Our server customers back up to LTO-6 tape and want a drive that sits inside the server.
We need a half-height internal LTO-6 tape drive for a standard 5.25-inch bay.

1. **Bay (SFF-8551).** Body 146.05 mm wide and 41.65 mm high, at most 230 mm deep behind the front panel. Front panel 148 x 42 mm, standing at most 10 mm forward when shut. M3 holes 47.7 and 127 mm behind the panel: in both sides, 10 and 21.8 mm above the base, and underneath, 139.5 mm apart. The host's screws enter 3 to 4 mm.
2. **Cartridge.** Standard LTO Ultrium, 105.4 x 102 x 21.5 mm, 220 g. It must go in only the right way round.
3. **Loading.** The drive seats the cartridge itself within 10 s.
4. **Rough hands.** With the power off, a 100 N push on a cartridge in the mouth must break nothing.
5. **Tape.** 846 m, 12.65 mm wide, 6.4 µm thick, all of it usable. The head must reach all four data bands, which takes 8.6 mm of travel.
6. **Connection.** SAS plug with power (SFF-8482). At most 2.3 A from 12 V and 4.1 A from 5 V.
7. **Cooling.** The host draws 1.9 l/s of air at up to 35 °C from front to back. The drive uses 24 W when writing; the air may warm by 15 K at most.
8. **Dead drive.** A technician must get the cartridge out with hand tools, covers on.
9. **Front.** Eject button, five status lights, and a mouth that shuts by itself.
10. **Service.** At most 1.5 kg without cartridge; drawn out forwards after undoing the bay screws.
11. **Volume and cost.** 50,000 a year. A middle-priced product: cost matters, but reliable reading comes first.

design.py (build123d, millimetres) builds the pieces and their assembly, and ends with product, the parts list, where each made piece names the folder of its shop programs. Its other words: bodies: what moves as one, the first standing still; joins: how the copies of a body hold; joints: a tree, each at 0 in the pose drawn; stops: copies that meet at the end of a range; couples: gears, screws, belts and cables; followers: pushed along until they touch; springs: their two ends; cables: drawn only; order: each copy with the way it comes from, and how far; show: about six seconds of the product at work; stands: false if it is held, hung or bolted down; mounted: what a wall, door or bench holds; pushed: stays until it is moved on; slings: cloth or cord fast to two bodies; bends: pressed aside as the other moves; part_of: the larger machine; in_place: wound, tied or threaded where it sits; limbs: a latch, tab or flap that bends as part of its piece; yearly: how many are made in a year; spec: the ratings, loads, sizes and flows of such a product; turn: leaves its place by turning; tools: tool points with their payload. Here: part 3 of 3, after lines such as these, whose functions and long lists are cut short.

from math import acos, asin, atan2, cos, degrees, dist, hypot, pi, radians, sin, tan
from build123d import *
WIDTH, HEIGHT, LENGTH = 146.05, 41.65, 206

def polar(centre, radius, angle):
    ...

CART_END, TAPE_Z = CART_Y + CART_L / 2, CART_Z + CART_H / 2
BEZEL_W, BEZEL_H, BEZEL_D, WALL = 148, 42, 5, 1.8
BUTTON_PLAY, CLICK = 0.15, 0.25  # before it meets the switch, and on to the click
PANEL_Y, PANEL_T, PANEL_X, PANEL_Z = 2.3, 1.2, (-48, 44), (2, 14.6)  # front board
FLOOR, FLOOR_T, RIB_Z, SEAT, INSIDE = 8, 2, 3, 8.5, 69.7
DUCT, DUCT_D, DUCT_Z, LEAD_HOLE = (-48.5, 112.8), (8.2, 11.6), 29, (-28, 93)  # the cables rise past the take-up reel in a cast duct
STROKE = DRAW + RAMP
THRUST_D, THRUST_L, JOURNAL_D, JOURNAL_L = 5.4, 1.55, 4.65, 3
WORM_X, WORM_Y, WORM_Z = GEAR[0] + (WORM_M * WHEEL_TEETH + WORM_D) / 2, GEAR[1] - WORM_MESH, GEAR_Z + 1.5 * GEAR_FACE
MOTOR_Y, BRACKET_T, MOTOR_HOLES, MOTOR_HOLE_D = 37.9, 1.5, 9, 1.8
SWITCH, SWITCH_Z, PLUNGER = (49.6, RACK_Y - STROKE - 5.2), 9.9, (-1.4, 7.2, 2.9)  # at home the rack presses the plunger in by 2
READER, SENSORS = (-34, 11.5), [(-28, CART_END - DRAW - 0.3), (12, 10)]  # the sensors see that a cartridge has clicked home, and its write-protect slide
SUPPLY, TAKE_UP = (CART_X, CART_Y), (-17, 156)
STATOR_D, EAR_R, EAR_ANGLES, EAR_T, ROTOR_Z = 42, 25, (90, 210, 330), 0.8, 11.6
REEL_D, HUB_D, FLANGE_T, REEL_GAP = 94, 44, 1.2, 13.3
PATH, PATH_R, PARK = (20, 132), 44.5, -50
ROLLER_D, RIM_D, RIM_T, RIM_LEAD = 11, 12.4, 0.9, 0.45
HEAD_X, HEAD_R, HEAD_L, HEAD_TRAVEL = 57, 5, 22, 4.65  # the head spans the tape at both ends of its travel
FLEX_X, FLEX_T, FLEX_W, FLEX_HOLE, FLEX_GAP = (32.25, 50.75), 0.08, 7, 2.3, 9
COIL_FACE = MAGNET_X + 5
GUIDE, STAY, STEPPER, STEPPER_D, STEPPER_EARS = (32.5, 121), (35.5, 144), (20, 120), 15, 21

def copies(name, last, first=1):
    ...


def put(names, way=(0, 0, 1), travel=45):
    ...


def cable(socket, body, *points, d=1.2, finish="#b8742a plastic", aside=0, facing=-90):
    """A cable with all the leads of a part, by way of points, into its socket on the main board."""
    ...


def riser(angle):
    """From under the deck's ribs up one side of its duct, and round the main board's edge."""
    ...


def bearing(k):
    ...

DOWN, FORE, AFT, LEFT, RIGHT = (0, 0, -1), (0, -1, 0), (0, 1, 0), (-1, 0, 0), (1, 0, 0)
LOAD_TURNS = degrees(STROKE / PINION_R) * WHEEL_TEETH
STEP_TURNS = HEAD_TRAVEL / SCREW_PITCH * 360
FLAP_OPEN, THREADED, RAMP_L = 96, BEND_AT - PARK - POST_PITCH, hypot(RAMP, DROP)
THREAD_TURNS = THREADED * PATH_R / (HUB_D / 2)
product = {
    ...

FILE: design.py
    "cables": [
        cable("panel", "frame", (PANEL_X[1] - 1, PANEL_Y - 0.6, 8.3), (PANEL_X[1] + 3, 1.5, 6), (PANEL_X[1] + 3, 5, 3), (44, 12, 1.8), (38, 22, 1.8), (20, 92, 1.8), (-40, 110, 1.8), *riser(180)),
        cable("supply", "frame", (*polar(SUPPLY, STATOR_D / 2, 120), 2.2), (*polar(SUPPLY, 27, 120), 1.8), (-43, 103, 1.8), *riser(300)),
        cable("take-up", "frame", (*polar(TAKE_UP, STATOR_D / 2, 235), 2.2), (*polar(TAKE_UP, 27, 235), 1.8), (-43, 120, 1.8), *riser(60)),
        cable("reader", "frame", (READER[0], READER[1] - 5, FLOOR + 1), (READER[0], 4.8, 7.5), (READER[0], 5, 3.5), (READER[0], 11, 1.8), (-41, 30, 1.8), (-48, 103, 1.8), *riser(240)),
        cable("reader", "frame", (SENSORS[0][0], SENSORS[0][1] + 2.5, FLOOR + 1), (LEAD_HOLE[0], LEAD_HOLE[1] - 1.5, FLOOR + 1), (*LEAD_HOLE, 6), (-30, 96, 1.8), (-44, 113, 1.8), *riser(120), d=0.8),
        cable("reader", "frame", (SENSORS[1][0], SENSORS[1][1] - 2.5, FLOOR + 1), (13, 4.8, 7.5), (13, 5, 3.5), (14, 11, 1.8), (15, 50, 1.8), (11, 88, 1.8), (-40, 107, 1.8), *riser(270), d=0.8),
        cable("stepper", "frame", (STEPPER[0] - STEPPER_D / 2, STEPPER[1], 2.2), (5, STEPPER[1], 1.8), (-40, 114, 1.8), *riser(0), (-10, 107.8, 38)),
        cable("write", "head", (HEAD_X - 2.5, PATH[1] - FLEX_W / 2, TAPE_Z + 7), (47, PATH[1] - 4.3, 33.6), (40, 119, 34), (30, 110.5, 34), d=0.8),
        cable("read", "head", (HEAD_X - 2.5, PATH[1] + FLEX_W / 2, TAPE_Z + 7), (HEAD_X - 2.5, PATH[1] + 4.4, 33), (HEAD_X - 1.5, PATH[1] + 6, 37),
              (HEAD_X - 3.5, PATH[1] + 3.5, 39.5), d=0.8, facing=0),  # its bow gives the stage its travel
        *[cable("coil", "head", (COIL_FACE - 0.8 + side, PATH[1] - FLEX_W / 2, TAPE_Z), (COIL_FACE - 0.8 + side, PATH[1] - 4.4, 28), (COIL_FACE - 0.8 + side, PATH[1] - 4.6 - side, 33),
                (28, 126 - side, 34), (9 + side, 110.5, 34), d=0.4, aside=side) for side in (-0.5, 0.5)],
        cable("loader", "frame", (WORM_X, MOTOR_Y - 26.5, WORM_Z + 6), (WORM_X - 2, 20, 30), (56, 55, 36), finish="red rubber"),
        cable("loader", "frame", (SWITCH[0] + 5.08, SWITCH[1] - 4.5, SWITCH_Z + 3.5), (SWITCH[0] + 5, 6, 22), (53, 25, 32), (52, 55, 36), finish="black rubber"),
    ],
    "order": [
        {"put": ["Deck-1"]},

        put([*copies("Shaft", 6), *copies("Locating pin", 2), "Memory reader-1", "Park magnet-1", *copies("Cartridge sensor", 2)]),
        put(["Reel motor-1", "Reel motor rotor-1"]), put(["Reel motor-2", "Reel motor rotor-2"]), put(["Stepper-1", "Stepper lead screw-1"]),
        put(copies("Motor screw", 8)),
        put("Chuck-1"), put(copies("Chuck screw", 3)), put("Chuck magnet-1"),
        {"group": "reel", "steps": [{"put": ["Reel hub-1"]}, put("Reel flange-1")]}, put("@reel"), put(copies("Rotor screw", 3)),
        {"group": "head actuator", "steps": [
            {"put": ["Coarse stage-1"]}, put("Coil magnet-1", RIGHT), put("Fork magnet-1"), put("Flexure-1", DOWN), put("Clamp plate-2", DOWN), put("Flexure screw-2", DOWN),
            put("Head carriage-1"), put("Clamp plate-4", DOWN), put("Flexure screw-4", DOWN), put("Voice coil-1"), put("Flexure-2"),
            put(["Clamp plate-1", "Clamp plate-3"]), put(["Flexure screw-1", "Flexure screw-3"]), put("Head-1", RIGHT)]},
        put("Stage spring-1"), put("@head actuator"),
        *[put(parts) for k in range(1, 5) for parts in (f"Guide roller-{k}", bearing(2 * k - 1), f"Preload spring-{k}", bearing(2 * k))],  # each bearing is pressed by its inner ring
        put(["Home switch-1", "Home switch plunger-1"]), put(copies("Switch screw", 2)),
        {"group": "loader", "steps": [
            {"put": ["Loader frame-1"]}, put("Conveyor-1"), put(copies("Guide pin", 2), RIGHT, 10), put(copies("Guide pin", 4, 3), LEFT, 10),
            {"group": "shuttle", "steps": [{"put": ["Shuttle-1"]}, put(copies("Leaf spring", 2), DOWN, 10), put("Notch spring-1", LEFT), put("Notch spring-2", RIGHT)]},
            put("@shuttle", AFT, 90),
            put(copies("Cam pin", 2), LEFT, 10), put(copies("Cam pin", 4, 3), RIGHT, 10), put("Rack-1"), put(copies("Rack screw", 2)), put("Cartridge-1", FORE, 110)]},
        put("@loader"), put(copies("Frame screw", 4), DOWN), put("Load gear-1"), put("Gear pin-1"),
        {"group": "load drive", "steps": [
            {"put": ["Motor bracket-1"]}, put(["Load motor-1", "Load motor shaft-1"], FORE), put(copies("Load motor screw", 2), AFT), put("Worm-1", AFT), put("Set screw-1")]},
        put("@load drive"), {"put": ["Worm bearing-1"], "path": [(0, JOURNAL_L + 0.5, 0), (0, 0, 45)]}, put(copies("Bracket screw", 2)),
        {"group": "grabber", "steps": [{"put": ["Grabber hook-1"]}, put("Grabber block-1", (1, 1, 0), 20), put(copies("Grabber post", 3))]},
        {**put("@grabber"), "turn": {"at": (*PATH, TAPE_Z), "axis": (0, 0, 1), "angle": 20}}, {"put": ["Drive leader-1"], "in_place": "threaded"}, put("Threading channel-1"), put(copies("Channel screw", 3)),
        {"group": "main board", "steps": [{"put": ["Main board-1"]}, put("SAS plug-1"), put("Controller chip-1", DOWN), put("Thermal pad-1", DOWN)]},
        put("@main board"), put(copies("Board screw", 4)),
        put("Bottom cover-1", DOWN), put(copies("Bottom screw", 4), DOWN), put("Top cover-1"), put(copies("Cover screw", 4)),
        {"group": "bezel", "steps": [
            {"put": ["Bezel-1"]},
            {"group": "flap", "steps": [{"put": ["Flap-1"]}, put("Flap spring-1", RIGHT, 10)]}, put("@flap", FORE), put("Hinge rod-1", LEFT, 125),
            put(["Eject button-1", "Light pipe-1"], AFT),
            {"group": "front board", "steps": [{"put": ["Front board-1"]}, put(["Eject switch-1", "Eject switch button-1"], FORE)]},
            put("@front board", AFT), put(copies("Front board screw", 3), AFT)]},
        put("@bezel", FORE),
    ],
    "show": [
        {"light": True, "seconds": 0.3},
        {"move": {"button": BUTTON_PLAY + CLICK}, "seconds": 0.2},
        {"move": {"button": 0, "flap": FLAP_OPEN}, "seconds": 0.5},
        {"move": {"load motor": LOAD_TURNS}, "seconds": 0.9},
        {"move": {"cartridge": 60}, "seconds": 0.6},
        {"move": {"cartridge": 0}, "seconds": 0.6},
        {"move": {"load motor": 0}, "seconds": 0.9},
        {"move": {"flap": 0}, "seconds": 0.4},
        {"move": {"grabber": THREADED, "take-up reel": THREAD_TURNS, "chuck": -THREAD_TURNS / 2,
                  **{f"roller {k}": THREAD_TURNS * HUB_D / ROLLER_D for k in range(1, 5)}}, "seconds": 1.2, "steady": True},
        {"move": {"stepper": STEP_TURNS * 0.9}, "seconds": 0.5},
    ],
    "spec": {
        "size": [BEZEL_W, LENGTH + BEZEL_D, BEZEL_H], "grams": 1300, "volts": 12, "watts": 24,
        "work": [{"drive": "load motor", "by": "motor", "out": "conveyor", "travel": STROKE, "newtons": 15, "rated": 15}],
        "loads": [{"joint": "conveyor", "newtons": 100}, {"joint": "button", "newtons": 50}],  # a hand's full push, with the power off
        "mates": [["Deck-1", "M3"]],
        "swap": {"pull": FORE, "grip": "Bezel-1", "tools": True},
        "air": {"in": FORE, "watts": 24, "rise": 11},
    },
}
